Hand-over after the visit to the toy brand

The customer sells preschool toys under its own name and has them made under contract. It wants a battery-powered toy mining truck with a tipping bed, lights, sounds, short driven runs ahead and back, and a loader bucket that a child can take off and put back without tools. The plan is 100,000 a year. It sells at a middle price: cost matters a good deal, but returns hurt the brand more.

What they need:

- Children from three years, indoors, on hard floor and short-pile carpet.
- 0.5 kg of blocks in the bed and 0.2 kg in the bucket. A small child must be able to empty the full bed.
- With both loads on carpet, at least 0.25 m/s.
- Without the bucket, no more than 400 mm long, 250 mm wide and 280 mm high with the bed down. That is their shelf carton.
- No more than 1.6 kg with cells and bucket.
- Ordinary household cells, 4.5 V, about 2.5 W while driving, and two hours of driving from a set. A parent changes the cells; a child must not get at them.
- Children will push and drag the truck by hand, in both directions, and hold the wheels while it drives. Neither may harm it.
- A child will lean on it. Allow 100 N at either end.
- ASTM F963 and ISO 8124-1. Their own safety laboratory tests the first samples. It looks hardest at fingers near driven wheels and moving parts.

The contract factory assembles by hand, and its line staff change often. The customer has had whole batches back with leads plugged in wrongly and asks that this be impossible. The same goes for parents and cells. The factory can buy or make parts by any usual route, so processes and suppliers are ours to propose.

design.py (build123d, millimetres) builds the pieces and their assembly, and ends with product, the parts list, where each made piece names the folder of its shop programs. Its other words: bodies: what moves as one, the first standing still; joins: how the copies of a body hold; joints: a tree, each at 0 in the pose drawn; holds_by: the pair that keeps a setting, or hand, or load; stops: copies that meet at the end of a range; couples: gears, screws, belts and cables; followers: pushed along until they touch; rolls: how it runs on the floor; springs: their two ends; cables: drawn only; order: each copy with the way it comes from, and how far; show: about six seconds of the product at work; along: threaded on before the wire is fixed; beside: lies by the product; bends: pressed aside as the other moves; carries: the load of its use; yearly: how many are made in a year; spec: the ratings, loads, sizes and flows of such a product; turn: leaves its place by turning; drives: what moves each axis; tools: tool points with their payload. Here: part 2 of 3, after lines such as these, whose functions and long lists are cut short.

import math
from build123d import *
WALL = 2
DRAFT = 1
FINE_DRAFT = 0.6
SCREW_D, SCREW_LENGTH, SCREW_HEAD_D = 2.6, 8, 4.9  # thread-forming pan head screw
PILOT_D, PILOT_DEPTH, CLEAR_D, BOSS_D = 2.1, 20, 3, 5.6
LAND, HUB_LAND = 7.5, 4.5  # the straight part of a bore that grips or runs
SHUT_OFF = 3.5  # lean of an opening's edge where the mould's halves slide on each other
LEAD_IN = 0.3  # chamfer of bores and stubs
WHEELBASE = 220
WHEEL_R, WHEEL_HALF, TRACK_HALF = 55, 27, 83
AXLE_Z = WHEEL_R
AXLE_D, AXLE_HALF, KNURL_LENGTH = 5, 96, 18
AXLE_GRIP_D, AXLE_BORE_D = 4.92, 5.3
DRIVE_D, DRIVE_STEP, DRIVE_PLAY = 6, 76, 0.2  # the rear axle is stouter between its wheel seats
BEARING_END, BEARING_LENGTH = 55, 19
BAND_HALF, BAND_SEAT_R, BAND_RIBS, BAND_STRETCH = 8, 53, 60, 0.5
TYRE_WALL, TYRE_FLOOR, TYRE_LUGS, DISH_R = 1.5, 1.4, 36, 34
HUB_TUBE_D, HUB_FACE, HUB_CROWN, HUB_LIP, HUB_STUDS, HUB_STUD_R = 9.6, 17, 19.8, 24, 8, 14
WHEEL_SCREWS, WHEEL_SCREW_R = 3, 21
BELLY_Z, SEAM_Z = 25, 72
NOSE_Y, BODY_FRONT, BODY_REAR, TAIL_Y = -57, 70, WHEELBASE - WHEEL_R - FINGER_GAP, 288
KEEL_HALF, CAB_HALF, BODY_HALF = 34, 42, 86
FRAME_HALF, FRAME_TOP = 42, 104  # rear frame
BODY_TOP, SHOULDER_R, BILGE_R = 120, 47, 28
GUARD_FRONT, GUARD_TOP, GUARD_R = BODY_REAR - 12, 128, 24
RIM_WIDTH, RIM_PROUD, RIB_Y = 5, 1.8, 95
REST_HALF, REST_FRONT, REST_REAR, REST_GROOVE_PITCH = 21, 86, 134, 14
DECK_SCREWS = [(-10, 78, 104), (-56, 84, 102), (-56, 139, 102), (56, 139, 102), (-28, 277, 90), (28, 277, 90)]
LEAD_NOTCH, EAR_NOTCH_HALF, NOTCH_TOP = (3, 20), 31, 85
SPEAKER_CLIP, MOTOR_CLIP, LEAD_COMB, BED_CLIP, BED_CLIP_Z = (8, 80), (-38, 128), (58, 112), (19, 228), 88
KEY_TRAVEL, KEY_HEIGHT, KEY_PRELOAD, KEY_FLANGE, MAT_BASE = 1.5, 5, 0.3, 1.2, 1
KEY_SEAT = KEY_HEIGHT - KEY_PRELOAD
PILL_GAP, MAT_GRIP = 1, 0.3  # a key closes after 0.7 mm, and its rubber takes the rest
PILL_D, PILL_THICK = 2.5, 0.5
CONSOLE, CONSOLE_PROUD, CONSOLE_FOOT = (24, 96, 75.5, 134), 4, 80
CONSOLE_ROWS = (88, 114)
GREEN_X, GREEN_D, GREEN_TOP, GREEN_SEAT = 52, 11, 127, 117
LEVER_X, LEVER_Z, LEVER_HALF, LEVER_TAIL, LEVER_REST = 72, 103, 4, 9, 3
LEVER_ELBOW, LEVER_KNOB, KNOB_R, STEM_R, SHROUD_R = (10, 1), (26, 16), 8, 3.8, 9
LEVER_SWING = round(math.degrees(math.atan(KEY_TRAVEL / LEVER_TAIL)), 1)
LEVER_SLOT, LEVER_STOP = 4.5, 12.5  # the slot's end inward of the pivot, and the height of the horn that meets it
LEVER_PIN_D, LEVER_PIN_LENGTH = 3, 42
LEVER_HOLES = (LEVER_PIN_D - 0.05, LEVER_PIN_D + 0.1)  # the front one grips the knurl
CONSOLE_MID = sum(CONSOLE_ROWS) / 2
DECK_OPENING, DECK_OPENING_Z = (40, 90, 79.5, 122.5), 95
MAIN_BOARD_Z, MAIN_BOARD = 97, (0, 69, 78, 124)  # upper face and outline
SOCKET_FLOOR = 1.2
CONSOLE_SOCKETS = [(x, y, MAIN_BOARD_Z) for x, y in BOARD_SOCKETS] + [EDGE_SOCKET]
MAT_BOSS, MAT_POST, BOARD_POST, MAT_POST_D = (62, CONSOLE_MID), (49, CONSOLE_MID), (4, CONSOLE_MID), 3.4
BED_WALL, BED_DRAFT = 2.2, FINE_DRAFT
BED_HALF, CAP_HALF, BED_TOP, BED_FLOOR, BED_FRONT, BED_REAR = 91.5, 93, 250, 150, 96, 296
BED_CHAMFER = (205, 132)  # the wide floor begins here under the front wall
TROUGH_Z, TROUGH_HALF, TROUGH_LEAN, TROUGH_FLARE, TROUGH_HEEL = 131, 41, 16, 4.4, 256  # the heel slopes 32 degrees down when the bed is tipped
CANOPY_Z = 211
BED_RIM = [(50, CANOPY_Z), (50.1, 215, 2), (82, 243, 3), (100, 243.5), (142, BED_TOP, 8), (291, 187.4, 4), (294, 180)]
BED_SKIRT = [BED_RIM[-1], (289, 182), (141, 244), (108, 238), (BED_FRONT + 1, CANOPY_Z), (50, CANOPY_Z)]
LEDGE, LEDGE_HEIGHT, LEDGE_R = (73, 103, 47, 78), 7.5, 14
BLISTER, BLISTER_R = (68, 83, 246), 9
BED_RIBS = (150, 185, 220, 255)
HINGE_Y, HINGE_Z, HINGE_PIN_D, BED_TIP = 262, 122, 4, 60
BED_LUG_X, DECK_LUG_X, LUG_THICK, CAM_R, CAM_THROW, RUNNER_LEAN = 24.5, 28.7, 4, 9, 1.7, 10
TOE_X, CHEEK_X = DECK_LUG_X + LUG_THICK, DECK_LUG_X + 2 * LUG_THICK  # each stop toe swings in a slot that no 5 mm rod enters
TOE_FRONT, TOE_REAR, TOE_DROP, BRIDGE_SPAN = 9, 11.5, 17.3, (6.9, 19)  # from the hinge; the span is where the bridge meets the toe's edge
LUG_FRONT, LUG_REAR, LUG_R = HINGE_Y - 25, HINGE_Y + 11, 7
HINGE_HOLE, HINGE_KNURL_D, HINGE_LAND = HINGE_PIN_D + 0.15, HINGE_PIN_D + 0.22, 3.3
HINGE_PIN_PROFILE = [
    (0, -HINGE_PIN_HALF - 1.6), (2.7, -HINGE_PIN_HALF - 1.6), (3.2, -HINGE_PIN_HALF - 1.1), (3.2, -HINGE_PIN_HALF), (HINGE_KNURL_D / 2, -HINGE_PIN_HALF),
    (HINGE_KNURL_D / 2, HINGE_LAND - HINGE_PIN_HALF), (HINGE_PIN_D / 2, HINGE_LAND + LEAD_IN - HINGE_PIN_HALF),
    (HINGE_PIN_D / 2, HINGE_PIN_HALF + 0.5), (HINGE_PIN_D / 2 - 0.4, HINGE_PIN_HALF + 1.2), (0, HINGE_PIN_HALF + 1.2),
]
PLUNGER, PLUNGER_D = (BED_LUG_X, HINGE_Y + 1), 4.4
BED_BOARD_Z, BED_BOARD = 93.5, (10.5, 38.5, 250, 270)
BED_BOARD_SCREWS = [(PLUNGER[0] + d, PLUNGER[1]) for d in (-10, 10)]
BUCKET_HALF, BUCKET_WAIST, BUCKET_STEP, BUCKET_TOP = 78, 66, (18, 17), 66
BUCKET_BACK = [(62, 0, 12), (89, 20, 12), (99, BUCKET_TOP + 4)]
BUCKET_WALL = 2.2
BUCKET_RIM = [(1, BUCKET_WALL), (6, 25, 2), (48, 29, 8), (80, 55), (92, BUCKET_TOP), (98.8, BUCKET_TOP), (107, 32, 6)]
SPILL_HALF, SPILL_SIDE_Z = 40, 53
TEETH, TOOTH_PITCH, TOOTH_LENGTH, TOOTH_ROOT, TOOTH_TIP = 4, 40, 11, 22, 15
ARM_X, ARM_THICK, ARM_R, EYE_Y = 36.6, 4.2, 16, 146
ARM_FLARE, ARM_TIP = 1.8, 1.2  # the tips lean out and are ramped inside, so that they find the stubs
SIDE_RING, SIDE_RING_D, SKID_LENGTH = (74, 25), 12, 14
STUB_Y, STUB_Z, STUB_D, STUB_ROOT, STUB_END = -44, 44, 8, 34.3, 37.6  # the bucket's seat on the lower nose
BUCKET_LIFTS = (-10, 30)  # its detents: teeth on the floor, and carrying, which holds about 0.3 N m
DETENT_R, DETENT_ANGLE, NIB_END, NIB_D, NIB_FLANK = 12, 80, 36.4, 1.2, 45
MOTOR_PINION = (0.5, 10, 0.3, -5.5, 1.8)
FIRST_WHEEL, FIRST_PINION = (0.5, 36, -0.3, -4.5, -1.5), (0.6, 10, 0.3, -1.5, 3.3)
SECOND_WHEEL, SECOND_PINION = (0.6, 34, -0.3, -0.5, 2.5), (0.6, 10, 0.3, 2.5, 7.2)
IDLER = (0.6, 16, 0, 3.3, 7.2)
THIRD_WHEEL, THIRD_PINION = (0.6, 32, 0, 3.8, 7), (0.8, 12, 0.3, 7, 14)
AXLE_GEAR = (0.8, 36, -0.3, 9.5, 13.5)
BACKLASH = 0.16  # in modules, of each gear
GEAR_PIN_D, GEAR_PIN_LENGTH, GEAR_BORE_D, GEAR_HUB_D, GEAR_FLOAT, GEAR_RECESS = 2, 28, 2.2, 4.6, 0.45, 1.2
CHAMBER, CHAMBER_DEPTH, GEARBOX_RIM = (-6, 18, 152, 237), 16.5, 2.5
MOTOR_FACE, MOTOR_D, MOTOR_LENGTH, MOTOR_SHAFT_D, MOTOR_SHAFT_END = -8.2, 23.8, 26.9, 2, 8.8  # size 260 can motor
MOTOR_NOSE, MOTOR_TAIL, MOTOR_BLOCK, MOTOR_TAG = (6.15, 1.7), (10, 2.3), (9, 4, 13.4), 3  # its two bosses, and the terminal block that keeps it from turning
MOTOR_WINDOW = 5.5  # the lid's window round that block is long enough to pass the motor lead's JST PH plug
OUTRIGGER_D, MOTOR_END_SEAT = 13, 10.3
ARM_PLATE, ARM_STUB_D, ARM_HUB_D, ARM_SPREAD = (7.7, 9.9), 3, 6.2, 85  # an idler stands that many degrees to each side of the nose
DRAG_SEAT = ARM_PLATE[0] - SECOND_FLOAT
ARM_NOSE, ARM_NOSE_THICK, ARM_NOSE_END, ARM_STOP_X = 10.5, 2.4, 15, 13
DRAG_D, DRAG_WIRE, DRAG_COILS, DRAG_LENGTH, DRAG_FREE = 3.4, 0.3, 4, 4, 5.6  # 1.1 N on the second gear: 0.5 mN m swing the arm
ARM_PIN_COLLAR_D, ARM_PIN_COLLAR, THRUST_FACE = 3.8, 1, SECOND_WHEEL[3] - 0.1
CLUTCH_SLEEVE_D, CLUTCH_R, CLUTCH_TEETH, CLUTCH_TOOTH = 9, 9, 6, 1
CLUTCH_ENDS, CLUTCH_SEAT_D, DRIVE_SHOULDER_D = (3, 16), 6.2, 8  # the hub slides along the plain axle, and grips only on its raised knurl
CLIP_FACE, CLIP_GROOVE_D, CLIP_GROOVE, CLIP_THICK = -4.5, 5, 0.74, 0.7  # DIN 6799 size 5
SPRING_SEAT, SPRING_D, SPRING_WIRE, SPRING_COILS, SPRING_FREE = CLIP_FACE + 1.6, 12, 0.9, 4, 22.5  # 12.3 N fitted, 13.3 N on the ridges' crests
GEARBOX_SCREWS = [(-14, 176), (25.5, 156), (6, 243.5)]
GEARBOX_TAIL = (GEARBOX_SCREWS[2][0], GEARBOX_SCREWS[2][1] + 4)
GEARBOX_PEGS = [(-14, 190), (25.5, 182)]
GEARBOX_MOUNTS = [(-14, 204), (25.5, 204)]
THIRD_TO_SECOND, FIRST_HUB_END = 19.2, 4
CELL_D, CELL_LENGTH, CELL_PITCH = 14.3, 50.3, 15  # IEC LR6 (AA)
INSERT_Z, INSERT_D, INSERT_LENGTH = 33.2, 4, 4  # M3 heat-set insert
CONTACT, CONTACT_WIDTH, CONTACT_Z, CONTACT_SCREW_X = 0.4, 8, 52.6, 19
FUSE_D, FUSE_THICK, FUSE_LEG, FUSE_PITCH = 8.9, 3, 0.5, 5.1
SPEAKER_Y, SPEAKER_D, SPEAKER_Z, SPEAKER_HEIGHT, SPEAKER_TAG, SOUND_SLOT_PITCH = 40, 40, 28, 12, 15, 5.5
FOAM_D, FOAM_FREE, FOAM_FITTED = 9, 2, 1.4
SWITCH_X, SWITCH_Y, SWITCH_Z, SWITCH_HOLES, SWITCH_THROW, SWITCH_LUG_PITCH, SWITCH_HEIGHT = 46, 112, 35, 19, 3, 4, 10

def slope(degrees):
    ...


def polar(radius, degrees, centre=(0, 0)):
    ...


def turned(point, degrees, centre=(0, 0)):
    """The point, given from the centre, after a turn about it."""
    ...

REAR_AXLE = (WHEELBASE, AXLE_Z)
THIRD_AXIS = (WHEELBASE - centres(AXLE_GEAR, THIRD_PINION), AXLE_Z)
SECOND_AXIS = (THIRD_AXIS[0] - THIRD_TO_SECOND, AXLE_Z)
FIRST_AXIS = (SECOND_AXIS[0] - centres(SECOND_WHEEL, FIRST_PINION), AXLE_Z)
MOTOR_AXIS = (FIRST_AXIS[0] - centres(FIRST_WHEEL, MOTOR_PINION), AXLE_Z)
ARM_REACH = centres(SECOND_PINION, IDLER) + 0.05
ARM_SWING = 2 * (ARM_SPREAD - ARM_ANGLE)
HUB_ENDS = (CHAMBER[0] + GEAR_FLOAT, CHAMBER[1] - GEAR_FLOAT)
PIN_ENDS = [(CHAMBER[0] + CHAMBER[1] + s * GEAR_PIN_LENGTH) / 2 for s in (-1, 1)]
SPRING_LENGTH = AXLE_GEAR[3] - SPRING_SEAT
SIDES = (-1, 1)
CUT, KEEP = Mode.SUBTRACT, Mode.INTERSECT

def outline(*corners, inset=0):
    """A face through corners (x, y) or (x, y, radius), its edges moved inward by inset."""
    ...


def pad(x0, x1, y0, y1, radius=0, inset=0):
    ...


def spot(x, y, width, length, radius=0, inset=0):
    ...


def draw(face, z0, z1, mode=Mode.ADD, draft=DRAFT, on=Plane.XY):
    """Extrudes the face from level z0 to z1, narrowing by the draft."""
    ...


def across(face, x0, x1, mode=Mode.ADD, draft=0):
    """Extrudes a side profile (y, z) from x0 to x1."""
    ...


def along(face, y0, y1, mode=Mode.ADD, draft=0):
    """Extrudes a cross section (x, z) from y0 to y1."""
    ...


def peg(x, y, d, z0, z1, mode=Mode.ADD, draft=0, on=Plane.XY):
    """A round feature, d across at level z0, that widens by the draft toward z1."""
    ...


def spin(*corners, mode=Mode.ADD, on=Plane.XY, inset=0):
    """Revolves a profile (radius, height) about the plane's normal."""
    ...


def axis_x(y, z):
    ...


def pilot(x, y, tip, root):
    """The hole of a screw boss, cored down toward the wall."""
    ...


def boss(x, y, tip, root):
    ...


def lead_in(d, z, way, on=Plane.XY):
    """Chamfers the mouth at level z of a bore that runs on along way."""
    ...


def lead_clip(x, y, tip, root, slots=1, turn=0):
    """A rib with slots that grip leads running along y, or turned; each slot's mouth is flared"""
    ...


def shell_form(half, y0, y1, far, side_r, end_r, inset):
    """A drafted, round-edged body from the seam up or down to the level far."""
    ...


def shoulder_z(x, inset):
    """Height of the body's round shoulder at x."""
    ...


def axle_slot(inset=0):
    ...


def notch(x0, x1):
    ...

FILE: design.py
# ================================================================ deck and console
def barrel(inset, y0=BODY_FRONT, y1=GUARD_FRONT + 8):
    """The round-shouldered middle of the body."""
    foot, top = BODY_HALF + 10 * slope(DRAFT), BODY_HALF - (BODY_TOP - SEAM_Z) * slope(DRAFT)
    with BuildPart(mode=Mode.PRIVATE) as form:
        along(outline((-foot, SEAM_Z - 10), (foot, SEAM_Z - 10), (top, BODY_TOP, SHOULDER_R), (-top, BODY_TOP, SHOULDER_R), inset=inset), y0 - 9, y1 + 9)
        draw(pad(-100, 100, y0, y1, inset=inset), SEAM_Z, TROUGH_Z, KEEP)
    return form.part


def deck_form(inset):
    with BuildPart(mode=Mode.PRIVATE) as form:
        add(barrel(inset))
        add(shell_form(BODY_HALF, GUARD_FRONT, BODY_REAR, GUARD_TOP, GUARD_R, 0 if inset else 1.5, inset))
        add(shell_form(FRAME_HALF, BODY_REAR - 15, TAIL_Y, FRAME_TOP, 8, 5, inset))
        draw(pad(-REST_HALF, REST_HALF, REST_FRONT, REST_REAR, 4, inset), BODY_TOP - 4, TROUGH_Z - inset, draft=3)
    return form.part


def toe_edge(depth, tip=0):
    """The point (y, z) of a stop toe's front edge that lies depth under the hinge, with the bed tipped so far."""
    return turned((depth * slope(DRAFT) - TOE_FRONT, -depth), -tip, (HINGE_Y, HINGE_Z))


def toe_slot(side, under):
    """The slot in which a stop toe swings: open above behind the bridge, and open below under it."""
    (rear, high), (front, low) = [toe_edge(depth, BED_TIP) for depth in BRIDGE_SPAN]
    top, foot = HINGE_Z + LUG_R + 1, FRAME_TOP - 5
    parting = lambda z: (rear + (high - z) * slope(SHUT_OFF), z)
    with BuildPart(mode=Mode.PRIVATE) as slot:
        if under:
            across(outline((front, low), parting(high), parting(foot), (front - 0.4, foot)), side * DECK_LUG_X, side * CHEEK_X)
        else:
            across(outline(parting(top), parting(FRAME_TOP), (LUG_REAR + 1, FRAME_TOP), (LUG_REAR + 1, top)), side * DECK_LUG_X, side * CHEEK_X)
        draw(spot(side * TOE_X, HINGE_Y, LUG_THICK + 0.8, 60), *((foot, top) if under else (top, foot)), KEEP, FINE_DRAFT)
    return slot.part


def make_deck():
    with BuildPart() as deck:
        # Second rib on the left shoulder, mudguard rim, and the skin
        add(barrel(-RIM_PROUD, RIB_Y + RIM_PROUD, RIB_Y + RIM_WIDTH - RIM_PROUD))
        draw(pad(-100, -CAB_HALF, RIB_Y - 5, RIB_Y + 9), SEAM_Z, BODY_TOP + 5, KEEP)
        add(barrel(-RIM_PROUD, BODY_FRONT + RIM_PROUD, BODY_FRONT + RIM_WIDTH - RIM_PROUD))
        add(deck_form(0))
        for k in (-1, 0, 1):
            draw(spot(k * REST_GROOVE_PITCH, REST_FRONT, 2.2, 2.8), TROUGH_Z + 1, BODY_TOP + 1, CUT, DRAFT)
            draw(spot(k * REST_GROOVE_PITCH, REST_FRONT + 8, 2.2, 16), TROUGH_Z + 1, TROUGH_Z - 0.6, CUT, DRAFT)
        # Slotted hinge lugs, whose bridges are the tipping stop, a rib that keeps fingers from under the bed's lugs, and the plunger's guide
        foot, top = FRAME_TOP - 4, HINGE_Z + LUG_R
        bridge = [(y - 1.5, z + 2.4, 2) for y, z in (toe_edge(depth, BED_TIP) for depth in (BRIDGE_SPAN[1] + 1.6, BRIDGE_SPAN[0]))]
        for side in SIDES:
            with BuildPart():
                across(outline((LUG_FRONT, foot), *bridge, (HINGE_Y + LUG_R - 1, top, LUG_R - 0.1), (LUG_REAR, foot)), side * 20, side * 45)
                draw(spot(side * TOE_X, HINGE_Y, 3 * LUG_THICK - 0.2, 60), foot, top + 1, KEEP, FINE_DRAFT)
            add(toe_slot(side, False), mode=CUT)
            peg(HINGE_Y, HINGE_Z, HINGE_HOLE, side * 20, side * 45, CUT, on=Plane.YZ)
        draw(spot(0, PLUNGER[1], 2 * DECK_LUG_X, 1.6), FRAME_TOP - 1, FRAME_TOP + 4.5)
        peg(*PLUNGER, PLUNGER_D + 3.4, FRAME_TOP + 5, FRAME_TOP - 1, draft=DRAFT)
        # The room, less a rib under the lugs, bosses and the console's sockets
        with BuildPart(mode=CUT):
            add(deck_form(WALL))
            draw(spot(0, LUG_FRONT + 1, 2 * FRAME_HALF, 1.4), FRAME_TOP, FRAME_TOP - 9, CUT, FINE_DRAFT)
            for x, y, z in DECK_SCREWS + [(x, y, BED_BOARD_Z) for x, y in BED_BOARD_SCREWS]:
                peg(x, y, BOSS_D, z, TROUGH_Z, CUT, FINE_DRAFT)
            peg(*BOARD_POST, MAT_POST_D, MAIN_BOARD_Z, TROUGH_Z, CUT, FINE_DRAFT)
            for x, y, z in CONSOLE_SOCKETS:
                peg(x, y, BOSS_D + 3, z, TROUGH_Z, CUT, FINE_DRAFT)
        for x, y, z in DECK_SCREWS + [(x, y, BED_BOARD_Z) for x, y in BED_BOARD_SCREWS]:
            pilot(x, y, z, (shoulder_z(x, WALL) if y < BODY_REAR else FRAME_TOP - WALL) - 0.6)
        for x, y, z in CONSOLE_SOCKETS:
            peg(x, y, BOSS_D + 0.4, z + SOCKET_FLOOR, TROUGH_Z, CUT, FINE_DRAFT)
            peg(x, y, CLEAR_D, z - 1, z + 2, CUT)
        peg(*PLUNGER, PLUNGER_D + 0.4, FRAME_TOP + 6, FRAME_TOP - WALL - 0.5, CUT, FINE_DRAFT)
        draw(pad(*DECK_OPENING, 2), TROUGH_Z, DECK_OPENING_Z, CUT)
        for side in SIDES:
            add(toe_slot(side, True), mode=CUT)
        add(lead_clip(*BED_CLIP, BED_CLIP_Z, FRAME_TOP - WALL + 0.5))
        along(notch(-EAR_NOTCH_HALF, EAR_NOTCH_HALF), BODY_FRONT - 1, BODY_FRONT + 3, CUT)
        # Tongues that close the rear axle's slots
        with BuildPart():
            for side in SIDES:
                draw(spot(side * (FRAME_HALF - WALL / 2), WHEELBASE, WALL, 2 * OUTRIGGER_D), SEAM_Z, AXLE_Z + 3)
            across(axle_slot(0.2), -50, 50, KEEP)
            peg(WHEELBASE, AXLE_Z, OUTRIGGER_D + 0.1, -50, 50, CUT, on=Plane.YZ)
    return deck.part


def console_form(inset):
    x0, x1, y0, y1 = CONSOLE
    with BuildPart(mode=Mode.PRIVATE) as form:
        add(barrel(inset - CONSOLE_PROUD, y0 - 9, y1 + 9))
        draw(pad(x0, BODY_HALF + 2.5 if inset else x1, y0, y1, 5, inset), CONSOLE_FOOT, TROUGH_Z, KEEP, FINE_DRAFT)
    return form.part


def lever_slot(y):
    return pad(LEVER_X - LEVER_SLOT, CONSOLE[1], y - LEVER_HALF - 0.7, y + LEVER_HALF + 0.7)


def make_console():
    bosses = [(x, y, z + SOCKET_FLOOR) for x, y, z in CONSOLE_SOCKETS] + [(*MAT_BOSS, MAIN_BOARD_Z)]
    with BuildPart() as console:
        add(console_form(0))
        add(console_form(WALL), mode=CUT)
        add(barrel(-0.15, BODY_FRONT - 9), mode=CUT)
        # Bosses, the mat's post and the ribs that carry the levers' pin
        with BuildPart():
            for x, y, z in bosses:
                peg(x, y, BOSS_D, z, TROUGH_Z, draft=FINE_DRAFT)
            peg(*MAT_POST, MAT_POST_D, MAIN_BOARD_Z, TROUGH_Z, draft=FINE_DRAFT)
            for row in CONSOLE_ROWS:
                for side in SIDES:
                    draw(spot(LEVER_X, row + side * (LEVER_HALF + 1.9), 7.6, 2.4), LEVER_Z + 15, LEVER_Z - 3.6, draft=FINE_DRAFT)
                peg(GREEN_X, row, GREEN_D + 3.6, GREEN_SEAT, TROUGH_Z, draft=DRAFT)
            add(barrel(WALL / 2 - CONSOLE_PROUD), mode=KEEP)
        for x, y, z in bosses:
            pilot(x, y, z, shoulder_z(x, WALL - CONSOLE_PROUD) - 0.5)
        # Button bezels and lever slots
        for row in CONSOLE_ROWS:
            peg(GREEN_X, row, GREEN_D + 3.6, GREEN_TOP - 2.5, GREEN_SEAT + 1.6, draft=DRAFT)
            peg(GREEN_X, row, GREEN_D + 0.5, GREEN_SEAT - 0.5, GREEN_TOP, CUT, -FINE_DRAFT)
            draw(lever_slot(row), TROUGH_Z, LEVER_Z - LEVER_REST, CUT, FINE_DRAFT)
        for d, end in zip(LEVER_HOLES, CONSOLE[2:]):
            peg(LEVER_X, LEVER_Z, d, -CONSOLE_MID, -end, CUT, on=Plane.XZ)
    return console.part


def make_green_button():
    radius, foot, stop = GREEN_D / 2, GREEN_SEAT - KEY_FLANGE, MAIN_BOARD_Z + MAT_BASE + KEY_TRAVEL
    with BuildPart() as button:
        spin(
            (0, GREEN_TOP), (radius - 0.2, GREEN_TOP, 1.5), (radius, GREEN_SEAT), (radius + KEY_FLANGE, GREEN_SEAT), (radius + KEY_FLANGE, foot),
            (radius + 0.4, foot), (radius + 0.2, stop), (radius - 1.1, stop), (radius - 1.4, GREEN_TOP - 1.5), (0, GREEN_TOP - 1.5),
        )
        peg(0, 0, 3, MAIN_BOARD_Z + KEY_SEAT, GREEN_TOP - 1, draft=FINE_DRAFT)
    return button.part


def lever_half():
    """Half a lever about its pivot: tail, hub with its shroud, the horn that stops it at the slot's end, stem and hollow knob."""
    reach = Vector(*LEVER_KNOB) - Vector(*LEVER_ELBOW)
    tail_y = MAIN_BOARD_Z + KEY_SEAT - LEVER_Z
    horn = [turned(((TROUGH_Z - LEVER_Z - z) * slope(FINE_DRAFT) - LEVER_SLOT, z), -LEVER_SWING) for z in (4, LEVER_STOP)]
    with BuildPart(mode=Mode.PRIVATE) as half:
        peg(0, 0, 2 * SHROUD_R, 0, LEVER_HALF, draft=-DRAFT)
        draw(outline((0, -LEVER_REST), (15, -LEVER_REST), (15, 15), (-4, 15)), 0, LEVER_HALF, KEEP)
        peg(0, 0, 9, 0, LEVER_HALF, draft=-DRAFT)
        draw(outline(horn[0], (*horn[1], 0.4), (2.5, LEVER_STOP, 4), (7.5, 4)), 0, 3, draft=0)
        draw(outline((0, tail_y), (0, 6.5), (-LEVER_TAIL - 2, tail_y + 2.6, 1), (-LEVER_TAIL - 2, tail_y, 1)), 0, 3, draft=0)
        draw(outline((0, -LEVER_REST), (LEVER_ELBOW[0] + 1.5, -LEVER_REST, 1), (LEVER_ELBOW[0] + 1.5, 3), (0, 3)), 0, 3)
        with BuildPart():
            spin((0, -STEM_R), (STEM_R, -STEM_R, STEM_R), (STEM_R, reach.length), (0, reach.length), on=Plane(LEVER_ELBOW, x_dir=(0, 0, -1), z_dir=reach))
            with Locations(LEVER_KNOB):
                Sphere(KNOB_R, rotation=(0, 0, 40))
                Sphere(KNOB_R - WALL, mode=CUT)
            split(bisect_by=Plane.XY)
        peg(0, 0, LEVER_PIN_D + 0.25, 0, LEVER_HALF, CUT)
    return half.part


def lever_pegs():
    return [(4.2, 4.2), tuple(Vector(*LEVER_ELBOW) + (Vector(*LEVER_KNOB) - Vector(*LEVER_ELBOW)) * 0.35)[:2]]


def make_lever_front():
    with BuildPart() as lever:
        add(lever_half())
        for x, y in lever_pegs():
            peg(x, y, 2.5, 0, 2.2, CUT)
    return lever.part


def make_lever_back():
    with BuildPart() as lever:
        add(lever_half().mirror(Plane.XY))
        for x, y in lever_pegs():
            peg(x, y, 2.2, 1.8, 0, draft=3)
    return lever.part


def make_lever_pin():
    with BuildPart() as pin:
        peg(0, 0, LEVER_PIN_D, 0, LEVER_PIN_LENGTH)
        chamfer(pin.edges().filter_by(GeomType.CIRCLE), 0.3)
    return pin.part


def make_plunger():
    radius, top, ceiling, foot = PLUNGER_D / 2, HINGE_Z - CAM_R, FRAME_TOP - WALL, BED_BOARD_Z + KEY_SEAT
    with BuildPart() as plunger:
        spin(
            (0, top), (radius - 0.15, top, 0.4), (radius, ceiling), (radius + 1.8, ceiling), (radius + 1.8, ceiling - KEY_FLANGE),
            (radius - 0.2, ceiling - KEY_FLANGE), (radius - 0.3, foot), (0, foot),
        )
    return plunger.part


# ================================================================ bed
def tub_form(inset):
    """The bed's wide tub and the trough under it, open above and behind."""
    top, rear = BED_TOP + 10, BED_REAR + 20
    front = (BED_FRONT - 0.3, top + 10)
    with BuildPart(mode=Mode.PRIVATE) as form:
        draw(pad(-BED_HALF - 0.1, BED_HALF + 0.1, BED_FRONT - 20, rear, inset=inset), top, BED_FLOOR + inset, draft=BED_DRAFT)
        knee = BED_FRONT - 0.3 + (top + 10 - BED_CHAMFER[0]) * slope(DRAFT)
        across(
            outline(
                front, (knee, BED_CHAMFER[0]), (BED_CHAMFER[1], BED_FLOOR), (BED_CHAMFER[1] + 6, BED_FLOOR - 9), (rear + 9, BED_FLOOR - 9),
                (rear + 9, top + 10), inset=inset,
            ),
            -100, 100, KEEP,
        )
        with BuildPart():
            toe = BED_FRONT - 0.3 + (top + 10 - TROUGH_Z) * slope(DRAFT)
            heel = (TROUGH_HEEL + (BED_REAR - 4 - TROUGH_HEEL) * 1.5, TROUGH_Z + (BED_FLOOR - TROUGH_Z) * 1.5)
            across(
                outline(front, (toe, TROUGH_Z, 4), (TROUGH_HEEL, TROUGH_Z, 6), heel, (BED_CHAMFER[1] + 40, heel[1]), (BED_FRONT + 20, top + 10), inset=inset),
                -100, 100,
            )
            for side in SIDES:
                outward = Vector(side, -slope(TROUGH_FLARE), -slope(TROUGH_LEAN)).normalized()
                split(bisect_by=Plane(Vector(side * TROUGH_HALF, toe, TROUGH_Z) - outward * inset, z_dir=-outward))
            split(bisect_by=Plane.XY.offset(BED_CHAMFER[0] + 15), keep=Keep.BOTTOM)
    return form.part


def above_bed():
    """All that lies over the rim and behind the tail."""
    ahead, behind, low, high = BED_RIM[0][0] - 0.5, BED_REAR + 40, BED_FLOOR - 20, BED_TOP + 30
    return outline(*BED_RIM, (BED_REAR, BED_FLOOR + BED_WALL), (BED_REAR, low), (behind, low), (behind, high), (ahead, high), (ahead, CANOPY_Z))


def canopy_room(inset):
    """The hollow under the canopy and its corner ledges."""
    with BuildPart(mode=Mode.PRIVATE) as room:
        across(outline((BED_RIM[0][0], CANOPY_Z - 9), *BED_RIM[1:4], (BED_FRONT + 9, BED_RIM[3][1]), (BED_FRONT + 9, CANOPY_Z - 9), inset=inset), -100, 100)
        draw(pad(-CAP_HALF, CAP_HALF, BED_RIM[0][0] - 9, BED_FRONT + inset + 0.2, inset=inset), CANOPY_Z, BED_TOP, KEEP, BED_DRAFT)
        for side in SIDES:
            draw(ledge_outline(side, inset), CANOPY_Z, CANOPY_Z + LEDGE_HEIGHT - inset)
    return room.part


def ledge_outline(side, inset=0):
    x0, x1, y0, y1 = LEDGE
    return outline((side * x0, y0, 4), (side * x1, y0, LEDGE_R), (side * x1, y1, 4), (side * x0, y1, 4), inset=inset)


def blister(side, inset):
    x0, x1, y = BLISTER
    ends = (side * (x0 + inset), side * (x1 - inset))
    with BuildPart(mode=Mode.PRIVATE) as form:
        spin(
            (0, ends[0]), (BLISTER_R - inset, ends[0] + side * 0.8, 3 - inset), (BLISTER_R - inset, ends[1] - side * 0.8, 3 - inset), (0, ends[1]),
            on=axis_x(y, BED_FLOOR - 1),
        )
        split(bisect_by=Plane.XY.offset(BED_FLOOR))
    return form.part


def make_bed():
    cam_y = HINGE_Y + CAM_THROW
    with BuildPart() as bed:
        # Tub with ribs under the rim
        add(tub_form(0))
        with BuildPart():
            for side in SIDES:
                for y in BED_RIBS:
                    draw(spot(side * (BED_HALF - 0.4), y, 3, 11), BED_TOP, BED_FLOOR + 8, draft=BED_DRAFT)
        across(above_bed(), -110, 110, CUT)
        # Canopy, which runs on as the rim of both sides, and its corner ledges
        with BuildPart():
            across(outline(*BED_RIM, *BED_SKIRT[1:-1]), -100, 100)
            draw(pad(-CAP_HALF - 0.4, CAP_HALF + 0.4, 0, BED_REAR + 20), BED_RIM[-1][1] - 7, BED_TOP + 1, KEEP, BED_DRAFT)
        for side in SIDES:
            with BuildPart() as ledge:
                draw(ledge_outline(side), CANOPY_Z, CANOPY_Z + LEDGE_HEIGHT)
                fillet(ledge.edges().group_by(Axis.Z)[-1], 2.5)
        # Hinge lugs, whose eccentric edge presses the plunger and runs on under the floor, and beside them the stop toes
        foot, top = HINGE_Z - CAM_R, BED_FLOOR + 1
        heel, nose = cam_y + CAM_R * slope(45 - RUNNER_LEAN / 2), cam_y - CAM_R * slope(RUNNER_LEAN / 2)
        runner = nose - (TROUGH_Z + 1 - foot) / slope(RUNNER_LEAN)
        lug = outline((runner, top), (runner, TROUGH_Z + 1), (nose, foot, CAM_R), (heel, foot, CAM_R), (heel + (top - foot) * slope(RUNNER_LEAN), top))
        toe = outline(
            toe_edge(HINGE_Z - top), (*toe_edge(TOE_DROP), 0.8), (HINGE_Y - 1, HINGE_Z - TOE_DROP, 3), (HINGE_Y + TOE_REAR, HINGE_Z - 5, 10),
            (HINGE_Y + TOE_REAR + 1, top),
        )
        for side in SIDES:
            for x, profile in ((BED_LUG_X, lug), (TOE_X, toe)):
                with BuildPart():
                    across(profile, side * 15, side * 45)
                    draw(spot(side * x, HINGE_Y, LUG_THICK + 0.4, 260), top, FRAME_TOP, KEEP, FINE_DRAFT)
                    peg(HINGE_Y, HINGE_Z, HINGE_PIN_D + 0.3, side * 15, side * 45, CUT, on=Plane.YZ)
        add(tub_form(BED_WALL), mode=CUT)
        add(canopy_room(BED_WALL), mode=CUT)
        for side in SIDES:
            add(blister(side, 0))
            add(blister(side, BED_WALL), mode=CUT)
    return bed.part


def make_hinge_pin():
    with BuildPart() as pin:
        spin(*HINGE_PIN_PROFILE)
    return pin.part


# ================================================================ bucket, about the middle of its lip
def scoop_form(inset):
    step_y, step_z = BUCKET_STEP
    with BuildPart(mode=Mode.PRIVATE) as form:
        across(outline((-20, 0), *BUCKET_BACK, (BUCKET_BACK[-1][0] + 1.6, BUCKET_TOP + 12), (-20, BUCKET_TOP + 12), inset=inset), -90, 90)
        draw(pad(-BUCKET_HALF, BUCKET_HALF, -30, 130, inset=inset), BUCKET_TOP + 3, -1, KEEP)
        for side in SIDES:
            draw(
                outline((side * BUCKET_WAIST, step_y + 6), (side * 90, step_y - 6), (side * 90, 130), (side * BUCKET_WAIST, 130), inset=-inset), -1,
                step_z + inset, CUT, 5,
            )
    return form.part


def above_bucket():
    """All that lies over the rim and the arms."""
    with BuildPart(mode=Mode.PRIVATE) as form:
        across(
            outline(
                (-30, BUCKET_WALL), *BUCKET_RIM, (EYE_Y + ARM_R - 0.2, 2 * ARM_R, ARM_R - 0.5), (EYE_Y + ARM_R + 0.2, ARM_R - 1),
                (EYE_Y + 40, ARM_R - 1), (EYE_Y + 40, 100), (-30, 100),
            ),
            -110, 110,
        )
        for side in SIDES:
            fall = (BUCKET_TOP - SPILL_SIDE_Z) / (BUCKET_HALF - SPILL_HALF)
            along(
                outline((side * (SPILL_HALF - 10), BUCKET_TOP + 10 * fall), (side * 110, BUCKET_TOP - (110 - SPILL_HALF) * fall), (side * 110, 100)),
                0, EYE_Y,
            )
    return form.part


def arm_plan(side):
    """An arm from above, at the height of the bucket's top."""
    inner, outer, tip = ARM_X - ARM_THICK / 2 - 0.5, ARM_X + ARM_THICK / 2 + 0.5, EYE_Y + ARM_R + 1
    corners = [(inner, 40), (inner, EYE_Y + 7), (outer + ARM_FLARE - ARM_TIP - 0.5, tip), (outer + ARM_FLARE, tip), (outer, EYE_Y + 7), (outer, 40)]
    return outline(*[(side * x, y) for x, y in corners])


def detent_groove(side, lift, over=0):
    """The groove in an arm's inner face in which the nib lies at that lift, open to the arm's top; over carries it on into the air."""
    y, z = polar(DETENT_R, DETENT_ANGLE + lift, (EYE_Y, ARM_R))
    floor, face, top = NIB_END + 0.15, ARM_X - ARM_THICK / 2 - 0.5, 2 * ARM_R + 1
    half = lambda x: NIB_D / 2 + 0.15 + (floor - x) * slope(NIB_FLANK)
    flank = [(floor, half(floor)), (face, half(face)), (face - 0.5 - over, half(face))]
    section = outline(*[(side * x, y + w) for x, w in flank], *[(side * x, y - w) for x, w in flank[::-1]], inset=(z - top) * slope(SHUT_OFF))
    with BuildPart(mode=Mode.PRIVATE) as groove:
        draw(section, top, z - 4, draft=SHUT_OFF)
    return groove.part


def make_bucket():
    with BuildPart() as bucket:
        add(scoop_form(0))
        # Arms, whose eyes spring over the stubs on the nose, and a ring on each side wall
        for side in SIDES:
            with BuildPart():
                across(
                    outline((BUCKET_BACK[0][0], 0), (EYE_Y + ARM_R - 0.4, 0, ARM_R - 0.5), (EYE_Y + ARM_R + 0.6, BUCKET_TOP), (90, BUCKET_TOP)),
                    side * 25, side * 45,
                )
                draw(arm_plan(side), BUCKET_TOP + 1, -1, KEEP, FINE_DRAFT)
                peg(EYE_Y, ARM_R, STUB_D + 0.4, side * 25, side * 45, CUT, on=Plane.YZ)
                for lift in BUCKET_LIFTS:
                    add(detent_groove(side, lift), mode=CUT)
            ring = ((2, -2), (0, -2), (0.3, 1.2), (1.7, 1.2))
            spin(*[(SIDE_RING_D / 2 - inward, side * (BUCKET_HALF + proud)) for inward, proud in ring], on=axis_x(*SIDE_RING))
        add(scoop_form(BUCKET_WALL), mode=CUT)
        add(above_bucket(), mode=CUT)
        split(bisect_by=Plane.XZ, keep=Keep.BOTTOM)
        # Blunt teeth, and at each corner a shoe that runs back as a skid
        for k in range(TEETH):
            x = (k - (TEETH - 1) / 2) * TOOTH_PITCH
            draw(
                outline((x - TOOTH_ROOT / 2, 0.5), (x - TOOTH_TIP / 2, -TOOTH_LENGTH, 2), (x + TOOTH_TIP / 2, -TOOTH_LENGTH, 2), (x + TOOTH_ROOT / 2, 0.5)),
                BUCKET_WALL, 0,
            )
        for side in SIDES:
            shoe = [(-6.5, -4, 1.5), (3, -4, 1.5), (3, SKID_LENGTH, 1.5), (-2, SKID_LENGTH), (-2, 0.8), (-6.5, 0.8)]
            draw(outline(*[(side * (BUCKET_HALF + x), *rest) for x, *rest in shoe]), BUCKET_WALL, 0, draft=5)
    return bucket.part


# ================================================================ wheels, about their axle with the outside up
def tyre_form(depth):
    """The tyre's outside, taken depth down into the tread."""
    spin((0, BAND_HALF), (WHEEL_R - 0.4 - depth, BAND_HALF), (WHEEL_R - 1.4 - depth, WHEEL_HALF - depth, 7 - depth), (0, WHEEL_HALF - depth))


def tyre_room(inset):
    outer, top = BAND_SEAT_R - 0.1 - inset, WHEEL_HALF - 1.2 - inset
    spin((DISH_R - 2.6 + inset, 0), (outer, 0), (outer - 0.6, top, 6 - inset), (DISH_R + inset, top, 1))


def make_tyre_half():
    with BuildPart() as tyre:
        tyre_form(0)
        with BuildPart(mode=CUT):
            with BuildSketch(Plane.YZ.offset(DISH_R + 9)) as gap:
                Polygon((-1, BAND_HALF - 1), (1, BAND_HALF - 1), (1.8, WHEEL_HALF + 1), (-1.8, WHEEL_HALF + 1), align=None)
            groove = extrude(gap.sketch, 15, mode=Mode.PRIVATE)
            with PolarLocations(0, TYRE_LUGS, 90 / TYRE_LUGS):
                add(groove)
        tyre_form(1.2)
        spin((0, 0), (BAND_SEAT_R - 0.1, 0), (BAND_SEAT_R, BAND_HALF), (0, BAND_HALF))
        spin((0, TYRE_FLOOR), (DISH_R - 2.5, TYRE_FLOOR, 1), (DISH_R, WHEEL_HALF - 1.5), (DISH_R + 2, WHEEL_HALF + 0.5), (0, WHEEL_HALF + 0.5), mode=CUT)
        with BuildPart(mode=CUT):
            tyre_room(TYRE_WALL)
        peg(0, 0, HUB_TUBE_D + 0.85, 0, TYRE_FLOOR, CUT)
        for k in range(WHEEL_SCREWS):
            peg(*polar(WHEEL_SCREW_R, 360 * k / WHEEL_SCREWS), CLEAR_D, 0, TYRE_FLOOR, CUT)
    return tyre.part


def make_traction_band():
    pitch, half = 360 / BAND_RIBS, BAND_HALF - 0.05
    with BuildPart() as band:
        for z, crown in ((-half, 0.25), (0, 0), (half, 0.25)):
            with BuildSketch(Plane.XY.offset(z)):
                add(
                    outline(
                        *[polar(WHEEL_R - crown - depth, pitch * (k + turn)) for k in range(BAND_RIBS) for turn, depth in ((0, 0), (0.62, 0), (0.81, 0.8))],
                    ),
                )
        loft(ruled=True)
        bore = BAND_SEAT_R - BAND_STRETCH
        spin((0, -half), (bore, -half), (bore - 0.1, 0), (bore, half), (0, half), mode=CUT)
    return band.part


def make_hub():
    tube, end, grip = HUB_TUBE_D / 2, BEARING_END + 0.6 - TRACK_HALF, AXLE_HALF - TRACK_HALF
    face, lip = HUB_FACE + 1.6, DISH_R - 0.5
    with BuildPart() as hub:
        spin(
            (0, HUB_CROWN), (7, HUB_CROWN), (8.5, face), (lip - 6, face), (lip - 2.6, HUB_LIP), (lip, HUB_LIP), (lip, HUB_LIP - 1.6),
            (lip - 1.8, HUB_LIP - 1.6), (lip - 5.2, HUB_FACE), (tube + 0.48, HUB_FACE), (tube, end), (0, end),
        )
        # Bore: a straight land and three ribs grip the axle's knurl
        with BuildPart(mode=CUT):
            spin(
                (0, end), (3.45, end), (3.05, grip - HUB_LAND - 0.6), (AXLE_GRIP_D / 2, grip - HUB_LAND), (AXLE_GRIP_D / 2, grip), (1.8, grip),
                (1.7, HUB_FACE), (0, HUB_FACE),
            )
            for k in range(WHEEL_SCREWS):
                draw(Rot(0, 0, 360 * k / WHEEL_SCREWS) * pad(1.5, 4, -0.4, 0.4), grip - HUB_LAND, grip - KNURL_LENGTH, CUT, FINE_DRAFT)
            peg(0, 0, AXLE_GRIP_D, grip - KNURL_LENGTH - 1, grip)
        for k in range(HUB_STUDS):
            peg(*polar(HUB_STUD_R, 360 * k / HUB_STUDS), 3.2, face + 1.4, face, draft=5)
        for k in range(WHEEL_SCREWS):
            draw(Rot(0, 0, 360 * k / WHEEL_SCREWS) * pad(tube - 0.5, WHEEL_SCREW_R - 1.6, -1, 1), HUB_FACE + 0.5, TYRE_FLOOR + 0.2, draft=FINE_DRAFT)
            boss(*polar(WHEEL_SCREW_R, 360 * k / WHEEL_SCREWS), TYRE_FLOOR, HUB_FACE)
    return hub.part


def make_axle():
    with BuildPart() as axle:
        Cylinder(AXLE_D / 2, 2 * AXLE_HALF)
        chamfer(axle.edges().filter_by(GeomType.CIRCLE), 0.4)
    return axle.part


def drive_axle_profile():
    """Half section (radius, x): wheel seats, journals, the raised seat of the clutch hub and its shoulder."""
    seat, journal, knurl, shoulder = AXLE_D / 2, DRIVE_D / 2, CLUTCH_SEAT_D / 2, DRIVE_SHOULDER_D / 2
    end = [(journal, DRIVE_STEP), (seat, DRIVE_STEP + 1.2), (seat, AXLE_HALF - 0.4), (seat - 0.4, AXLE_HALF), (0, AXLE_HALF)]
    start, stop = CLUTCH_ENDS[1] - LAND, CLUTCH_ENDS[1]
    middle = [(journal, start - 0.4), (knurl, start), (knurl, stop), (shoulder, stop), (shoulder, HUB_ENDS[1]), (journal, HUB_ENDS[1])]
    return [(r, -x) for r, x in end[::-1]] + middle + end


def make_drive_axle():
    with BuildPart() as axle:
        spin(*drive_axle_profile())
        spin((CLIP_GROOVE_D / 2, CLIP_FACE), (DRIVE_D, CLIP_FACE), (DRIVE_D, CLIP_FACE - CLIP_GROOVE), (CLIP_GROOVE_D / 2, CLIP_FACE - CLIP_GROOVE), mode=CUT)
    return axle.part


# ================================================================ gearbox; the gears' own z is the truck's x
def teeth(module, count, shift, start, end):
    """Extrudes involute teeth, the first on the x axis."""
    pitch_r, pressure = module * count / 2, math.radians(20)
    base, tip, root = pitch_r * math.cos(pressure), pitch_r + module * (1 + shift), pitch_r - module * (1.25 - shift)
    involute = lambda angle: math.tan(angle) - angle
    thick = module * (math.pi / 2 + 2 * shift * math.tan(pressure) - BACKLASH)
    half = lambda r: math.degrees(thick / (2 * pitch_r) + involute(pressure) - involute(math.acos(min(base / r, 1))))
    low = max(base, root)
    flank, step, edges = (low, (low + tip) / 2, tip), 360 / count, []
    for k in range(count):
        at = lambda r, side, tooth=k: polar(r, tooth * step + side * half(r))
        edges += [Edge.make_three_point_arc(*[at(r, side) for r in flank]) for side in SIDES]
        edges.append(Edge.make_three_point_arc(at(tip, -1), at(tip, 0), at(tip, 1)))
        edges.append(Edge.make_three_point_arc(at(root, 1), polar(root, (k + 0.5) * step), at(root, -1, k + 1)))
        if low > root:
            edges += [Edge.make_line(at(root, side), at(low, side)) for side in SIDES]
    extrude(Pos(0, 0, start) * Face(Wire(edges)), end - start, dir=(0, 0, 1))

def compound_gear(wheel, pinion, start, end):
    with BuildPart(mode=Mode.PRIVATE) as gear:
        teeth(*wheel)
        teeth(*pinion)
        rim = wheel[0] * (wheel[1] / 2 - 4)
        spin((GEAR_HUB_D / 2, wheel[3]), (rim, wheel[3]), (rim - 0.2, wheel[3] + GEAR_RECESS), (GEAR_HUB_D / 2, wheel[3] + GEAR_RECESS), mode=CUT)
        peg(0, 0, GEAR_HUB_D + 0.1, wheel[3] + GEAR_RECESS + 0.1, start, draft=-FINE_DRAFT)
        peg(0, 0, GEAR_HUB_D, pinion[4], end, draft=-FINE_DRAFT)
        peg(0, 0, GEAR_BORE_D, wheel[3], wheel[3] + LAND, CUT)
        peg(0, 0, GEAR_BORE_D, wheel[3], start, CUT, FINE_DRAFT)
        peg(0, 0, GEAR_BORE_D, wheel[3] + LAND, HUB_ENDS[1], CUT, FINE_DRAFT)
        lead_in(GEAR_BORE_D, start, 1)
    return gear.part


def make_motor_pinion():
    """Its bore is blind, and stops on the shaft's end."""
    with BuildPart() as pinion:
        teeth(*MOTOR_PINION)
        peg(0, 0, MOTOR_SHAFT_D - 0.02, MOTOR_PINION[3], MOTOR_FACE + MOTOR_SHAFT_END, CUT)
        lead_in(MOTOR_SHAFT_D, MOTOR_PINION[3], 1)
    return pinion.part


def make_first_gear():
    with BuildPart() as gear:
        add(compound_gear(FIRST_WHEEL, FIRST_PINION, HUB_ENDS[0], FIRST_HUB_END))
    return gear.part


def make_second_gear():
    with BuildPart() as gear:
        add(compound_gear(SECOND_WHEEL, SECOND_PINION, THRUST_FACE, DRAG_SEAT))
    return gear.part


def make_third_gear():
    with BuildPart() as gear:
        add(compound_gear(THIRD_WHEEL, THIRD_PINION, HUB_ENDS[0], HUB_ENDS[1]))
    return gear.part


def make_idler():
    start = SECOND_WHEEL[4] + 0.2
    with BuildPart() as idler:
        teeth(*IDLER)
        peg(0, 0, ARM_STUB_D + 2.4, start, IDLER[3])
        peg(0, 0, ARM_STUB_D + 0.2, start, IDLER[4], CUT)
        lead_in(ARM_STUB_D + 0.2, IDLER[4], -1)
    return idler.part


def make_swing_arm():
    """The second gear drags it round until one idler or the other meshes; parked between the two, it leaves the wheels free both ways."""
    stubs = [polar(ARM_REACH, side * ARM_SPREAD) for side in SIDES]
    tip = SECOND_WHEEL[4] + 0.5
    with BuildPart() as arm:
        with BuildSketch(Plane.XY.offset(ARM_PLATE[0])):
            for x, y in stubs:
                SlotCenterPoint((x / 2, y / 2), (x, y), ARM_HUB_D + 0.4)
        extrude(amount=ARM_PLATE[1] - ARM_PLATE[0])
        peg(0, 0, ARM_HUB_D, ARM_PLATE[1], HUB_ENDS[1], draft=-FINE_DRAFT)
        # The nose begins behind the plate, so that it passes the third gear's teeth at any end float
        draw(pad(0, ARM_NOSE, -ARM_NOSE_THICK / 2, ARM_NOSE_THICK / 2, 0.5), ARM_PLATE[1], ARM_NOSE_END, draft=0)
        for x, y in stubs:
            peg(x, y, ARM_STUB_D, ARM_PLATE[0], tip + LEAD_IN)
            peg(x, y, ARM_STUB_D, tip + LEAD_IN, tip, draft=-45)
        pocket = DRAG_SEAT + DRAG_LENGTH
        peg(0, 0, DRAG_D + 0.3, pocket, ARM_PLATE[0], CUT, FINE_DRAFT)
        peg(0, 0, GEAR_PIN_D - 0.05, pocket, HUB_ENDS[1], CUT)
        lead_in(GEAR_PIN_D - 0.05, pocket, 1)
    return arm.part


def arm_pin_profile():
    radius, collar, back, (start, end) = GEAR_PIN_D / 2, ARM_PIN_COLLAR_D / 2, THRUST_FACE - ARM_PIN_COLLAR, PIN_ENDS
    return [
        (0, start), (radius - 0.2, start), (radius, start + 0.2), (radius, back), (collar, back), (collar, THRUST_FACE), (radius, THRUST_FACE),
        (radius, end - LEAD_IN), (radius - LEAD_IN, end), (0, end),
    ]


def make_arm_pin():
    """It turns with the swing arm, and its collar takes the drag spring's thrust."""
    with BuildPart() as pin:
        spin(*arm_pin_profile())
    return pin.part


def coil(outer, wire, length):
    with BuildPart(mode=Mode.PRIVATE) as spring:
        with BuildSketch():
            Circle(outer / 2)
            Circle(outer / 2 - wire, mode=CUT)
        extrude(amount=length)
    return spring.part


def make_drag_spring():
    return coil(DRAG_D, DRAG_WIRE, DRAG_LENGTH)


def ratchet(grow, mode):
    """The clutch's greased ridges of 90 degrees: they bear at their outer ends, and ride out of their grooves at about 0.2 N m."""
    face, height = AXLE_GEAR[4], CLUTCH_TOOTH + grow
    with BuildPart(mode=Mode.PRIVATE) as ridge:
        across(
            outline((-height, face), (height, face), (0.2, face - height + 0.2), (-0.2, face - height + 0.2)), CLUTCH_SLEEVE_D / 2 - 0.3,
            CLUTCH_R - 0.5 + 4 * grow,
        )
    with PolarLocations(0, CLUTCH_TEETH):
        add(ridge.part, mode=mode)


def make_axle_gear():
    start, end = AXLE_GEAR[3:]
    with BuildPart() as gear:
        teeth(*AXLE_GEAR)
        spin((SPRING_D / 2 + 0.5, start), (11.2, start), (11, start + 1.6), (SPRING_D / 2 + 0.7, start + 1.6), mode=CUT)
        ratchet(0.04, CUT)
        peg(0, 0, CLUTCH_SLEEVE_D + 0.25, start, end, CUT)
    return gear.part


def make_clutch_hub():
    face, sleeve, grip, (start, end) = AXLE_GEAR[4], CLUTCH_SLEEVE_D / 2, CLUTCH_SEAT_D / 2 - 0.04, CLUTCH_ENDS
    with BuildPart() as hub:
        spin(
            (0, start), (sleeve - 0.12 - LEAD_IN, start), (sleeve - 0.12, start + LEAD_IN), (sleeve, face), (CLUTCH_R, face), (CLUTCH_R - 0.05, face + WALL),
            (sleeve, face + WALL), (sleeve - 0.05, end), (0, end),
        )
        ratchet(0, Mode.ADD)
        spin((0, start), (grip + 0.2, start), (grip + 0.12, end - LAND - 0.4), (grip, end - LAND), (grip, end), (0, end), mode=CUT)
        lead_in(2 * grip, end, -1)
    return hub.part


def make_spring_collar():
    """Free on the axle and backed by the E-clip, it turns with the spring when the clutch slips."""
    sleeve, flange, end = CLUTCH_SLEEVE_D / 2 + 0.3, SPRING_D / 2 + 0.5, CLUTCH_ENDS[0] - 0.6
    with BuildPart() as collar:
        spin((0, CLIP_FACE), (flange, CLIP_FACE), (flange, SPRING_SEAT), (sleeve, SPRING_SEAT), (sleeve - 0.1, end - LEAD_IN), (sleeve - 0.1 - LEAD_IN, end), (0, end))
        peg(0, 0, DRIVE_D + DRIVE_PLAY, CLIP_FACE, end, CUT)
        lead_in(DRIVE_D + DRIVE_PLAY, end, -1)
    return collar.part


def make_clutch_spring():
    return coil(SPRING_D, SPRING_WIRE, SPRING_LENGTH)


def cradle_outline(inset):
    return pad(MOTOR_FACE - MOTOR_LENGTH - 0.2, MOTOR_FACE + 0.1, MOTOR_AXIS[0] - MOTOR_D / 2 - 0.1, MOTOR_AXIS[0] + MOTOR_D / 2 + 0.1, inset=inset)


def pin_seat(y, z):
    """A round seat in each shell, whose flanks flare at 45 degrees to lead the pin in."""
    radius = GEAR_PIN_D / 2 + 0.025
    corner = radius * math.sqrt(2)
    return outline((y - corner, z), (y, z - corner, radius), (y + corner, z), (y, z + corner, radius))


def gearbox_half(side, ear_end):
    """The lower (-1) or upper (1) shell: gear chamber, motor cradle and the axle's outriggers."""
    x0, x1, y0, y1 = CHAMBER
    level = lambda depth: AXLE_Z + side * depth
    left, right, (tail_x, tail_y) = GEARBOX_SCREWS[0][0] - 4.5, GEARBOX_SCREWS[1][0] + 4, GEARBOX_TAIL
    with BuildPart(mode=Mode.PRIVATE) as half:
        spin((0, -BEARING_END), (OUTRIGGER_D / 2, 0.1 - BEARING_END), (OUTRIGGER_D / 2, BEARING_END - 0.1), (0, BEARING_END), on=axis_x(*REAR_AXLE))
        split(bisect_by=Plane.XY.offset(AXLE_Z), keep=Keep.TOP if side > 0 else Keep.BOTTOM)
        rim = [
            (left, y0 - 4), (right, y0 - 4, 3), (right, ear_end, 3), (x1 + 4.5, ear_end), (x1 + 4.5, y1 + 4, 2), (tail_x + 4, tail_y, 3),
            (tail_x - 4, tail_y, 3), (x0 - 4.5, y1 + 4, 2), (x0 - 4.5, ear_end), (left, ear_end, 3),
        ]
        draw(outline(*rim), AXLE_Z, level(GEARBOX_RIM))
        with BuildPart() as chamber:
            draw(pad(*CHAMBER, 1, -WALL), AXLE_Z, level(CHAMBER_DEPTH + WALL))
            fillet(chamber.edges().group_by(Axis.Z)[-1 if side > 0 else 0], 2)
        draw(cradle_outline(-WALL), AXLE_Z, level(MOTOR_D / 2 + 0.1 + WALL))
        draw(pad(*CHAMBER, 1), AXLE_Z, level(CHAMBER_DEPTH), CUT)
        draw(cradle_outline(0), AXLE_Z, level(MOTOR_D / 2 + 0.1), CUT)
        # Seats of motor, pins and axle
        peg(*MOTOR_AXIS, MOTOR_NOSE[0] + 0.1, MOTOR_FACE - 1, x0 + 1, CUT, on=Plane.YZ)
        peg(*MOTOR_AXIS, MOTOR_END_SEAT, MOTOR_FACE - MOTOR_LENGTH - 3, MOTOR_FACE - MOTOR_LENGTH + 1, CUT, on=Plane.YZ)
        for axis in (FIRST_AXIS, SECOND_AXIS, THIRD_AXIS):
            across(pin_seat(*axis), PIN_ENDS[0] - 0.3, PIN_ENDS[1] + 0.3, CUT)
        peg(*REAR_AXLE, DRIVE_D + DRIVE_PLAY, -BEARING_END - 1, BEARING_END + 1, CUT, on=Plane.YZ)
        for near, far in ((x0 - 5, BEARING_LENGTH - BEARING_END), (x1 + 5, BEARING_END - BEARING_LENGTH)):
            shift = math.copysign(1, far)
            spin((0, near), (OUTRIGGER_D / 2 - 2.2, near + shift), (OUTRIGGER_D / 2 - 2.2, far - shift), (0, far), mode=CUT, on=axis_x(*REAR_AXLE))
        # Rib that locates the first gear, and stop for the swing arm's nose
        draw(
            pad(FIRST_HUB_END + GEAR_FLOAT - 0.15, x1 + 0.8, FIRST_AXIS[0] - 0.9, FIRST_AXIS[0] + 0.9), level(CHAMBER_DEPTH + 0.5),
            level(GEAR_PIN_D / 2 + 0.2), draft=FINE_DRAFT,
        )
        inner, outer = [turned((r, side * ARM_NOSE_THICK / 2), side * ARM_SWING / 2, SECOND_AXIS) for r in (5.5, ARM_NOSE + 0.5)]
        with BuildPart():
            floor = level(CHAMBER_DEPTH + 0.5)
            across(outline(inner, outer, (outer[0] + 0.3, floor), (inner[0] - 0.3, floor)), ARM_PLATE[1], x1)
            draw(spot(ARM_STOP_X, SECOND_AXIS[0], 2.2, 30), floor, AXLE_Z, KEEP, FINE_DRAFT)
    return half.part


def make_gearbox_base():
    with BuildPart() as base:
        add(gearbox_half(-1, GEARBOX_MOUNTS[0][1] + 4.5))
        for x, y in GEARBOX_SCREWS:
            peg(x, y, BOSS_D, AXLE_Z - 7, AXLE_Z - 1, draft=FINE_DRAFT)
            pilot(x, y, AXLE_Z, AXLE_Z - 7)
        for places, d in ((GEARBOX_MOUNTS, CLEAR_D), (GEARBOX_PEGS, 2.6)):
            for x, y in places:
                peg(x, y, d, AXLE_Z, AXLE_Z - GEARBOX_RIM, CUT)
    return base.part


def motor_window():
    return spot(MOTOR_FACE - MOTOR_LENGTH + 0.1 + MOTOR_WINDOW / 2, MOTOR_AXIS[0], MOTOR_WINDOW, MOTOR_BLOCK[0] + 0.4)


def make_gearbox_lid():
    with BuildPart() as lid:
        add(gearbox_half(1, GEARBOX_MOUNTS[0][1] - 5))
        for x, y in GEARBOX_SCREWS:
            peg(x, y, CLEAR_D, AXLE_Z, AXLE_Z + GEARBOX_RIM, CUT)
        for x, y in GEARBOX_PEGS:
            spin((0, AXLE_Z + 1), (1.25, AXLE_Z + 1), (1.25, AXLE_Z - 1.8), (0.9, AXLE_Z - 2.3), (0, AXLE_Z - 2.3), on=Plane((x, y, 0)))
        draw(motor_window(), AXLE_Z + MOTOR_D / 2, AXLE_Z + MOTOR_D / 2 + 2.5, CUT, 0)
    return lid.part


# ================================================================ bought parts
def make_motor_can():
    width, length, height = MOTOR_BLOCK
    block = 0.3 - MOTOR_LENGTH
    with BuildPart() as can:
        peg(0, 0, MOTOR_D, -MOTOR_LENGTH, 0)
        peg(0, 0, MOTOR_TAIL[0], -MOTOR_LENGTH - MOTOR_TAIL[1], -MOTOR_LENGTH)
        peg(0, 0, MOTOR_NOSE[0], 0, MOTOR_NOSE[1])
        draw(pad(-width / 2, width / 2, 0, height), block, block + length, draft=0)
        for side in SIDES:
            draw(spot(side * MOTOR_TAG, height + 1, 2, 3), block + length / 2 - 0.2, block + length / 2 + 0.2, draft=0)
        peg(0, 0, MOTOR_SHAFT_D + 0.06, -MOTOR_LENGTH, MOTOR_NOSE[1], CUT)
    return can.part


def make_motor_shaft():
    with BuildPart() as shaft:
        peg(0, 0, MOTOR_SHAFT_D, -MOTOR_LENGTH + 0.1, MOTOR_SHAFT_END)
        chamfer(shaft.edges().group_by(Axis.Z)[-1], 0.2)
    return shaft.part


def make_axle_clip():
    with BuildPart() as clip:
        spin((CLIP_GROOVE_D / 2, 0), (5.5, 0), (5.5, CLIP_THICK), (CLIP_GROOVE_D / 2, CLIP_THICK))
        draw(outline((0, -2.05), (1.5, -2.05), (6, -3.3), (6, 3.3), (1.5, 2.05), (0, 2.05)), 0, CLIP_THICK, CUT, 0)
    return clip.part


def make_carbon_pill():
    with BuildPart() as pill:
        peg(0, 0, PILL_D, PILL_GAP, PILL_GAP + PILL_THICK)
    return pill.part


def make_fuse():
    """Radial resettable fuse, about the middle of the lap of its first leg."""
    with BuildPart() as fuse:
        peg(-FUSE_PITCH / 2, CONTACT_WIDTH + FUSE_D / 2, FUSE_D, -FUSE_THICK / 2, FUSE_THICK / 2)
        for x in (0, -FUSE_PITCH):
            peg(x, 0, FUSE_LEG, CONTACT_WIDTH / 2, -CONTACT_WIDTH - 2, on=Plane.XZ)
    return fuse.part


def make_gear_pin():
    with BuildPart() as pin:
        peg(0, 0, GEAR_PIN_D, 0, GEAR_PIN_LENGTH)
        chamfer(pin.edges().filter_by(GeomType.CIRCLE), 0.2)
    return pin.part


def make_screw():
    radius, head = SCREW_D / 2, SCREW_HEAD_D / 2
    with BuildPart() as screw:
        spin((0, -SCREW_LENGTH), (0.25, -SCREW_LENGTH), (radius, 2.08 - SCREW_LENGTH), (radius, 0), (head, 0), (head, 1.25), (1.65, 2.16), (0, 2.16))
        for size in ((2.4, 0.6), (0.6, 2.4)):
            draw(spot(0, 0, *size), 1, 2.16, CUT, 0)
    return screw.part


def make_door_screw():
    with BuildPart() as screw:
        spin((0, -8), (1.15, -8), (1.5, -7.64), (1.5, 0), (2.8, 0), (2.8, 1.08), (1.6, 2.4), (0, 2.4))
        for size in ((2.8, 0.7), (0.7, 2.8)):
            draw(spot(0, 0, *size), 1, 2.4, CUT, 0)
    return screw.part


def make_door_insert():
    with BuildPart() as insert:
        spin((1.5, 0), (INSERT_D / 2, 0), (INSERT_D / 2, -INSERT_LENGTH), (1.5, -INSERT_LENGTH))
    return insert.part


def make_screw_retainer():
    with BuildPart() as washer:
        spin((1.48, 0), (3, 0), (3, 0.5), (1.48, 0.5))
    return washer.part


def make_cell():
    radius = CELL_D / 2
    with BuildPart() as cell:
        spin((0, 0), (radius - 0.4, 0), (radius, 0.5), (radius, 48.6), (radius - 0.4, 49.1), (2.55, 49.1), (2.55, CELL_LENGTH), (0, CELL_LENGTH))
    return cell.part


def make_speaker():
    radius = SPEAKER_D / 2
    with BuildPart() as speaker:
        spin((0, 3), (radius - 2, 0), (radius, 0), (radius, 2), (radius - 1.5, 2), (10, 7), (10, SPEAKER_HEIGHT), (0, SPEAKER_HEIGHT))
        draw(spot(0, SPEAKER_TAG, 10, 4), 3, 6, draft=0)
    return speaker.part


def make_speaker_pad():
    with BuildPart() as foam:
        peg(0, 0, FOAM_D, 0, -FOAM_FREE)
    return foam.part


def make_switch_body():
    with BuildPart() as body:
        draw(spot(0, 0, 7, SWITCH_HOLES + 5), 0, 0.5, draft=0)
        draw(spot(0, 0, 7, 12.6), 0, 6.5, draft=0)
        draw(spot(0, 0, 4.2, 4 + SWITCH_THROW), 0, 3, CUT, 0)
        for k in (-1, 0, 1):
            draw(spot(0, SWITCH_LUG_PITCH * k, 2, 0.5), 6.5, SWITCH_HEIGHT, draft=0)
        for side in SIDES:
            peg(0, side * SWITCH_HOLES / 2, CLEAR_D, 0, 0.5, CUT)
    return body.part


def make_switch_slider():
    with BuildPart() as slider:
        draw(spot(0, 0, 4, 4), BELLY_Z - SWITCH_Z - 1.5, 2.9, draft=0)
    return slider.part
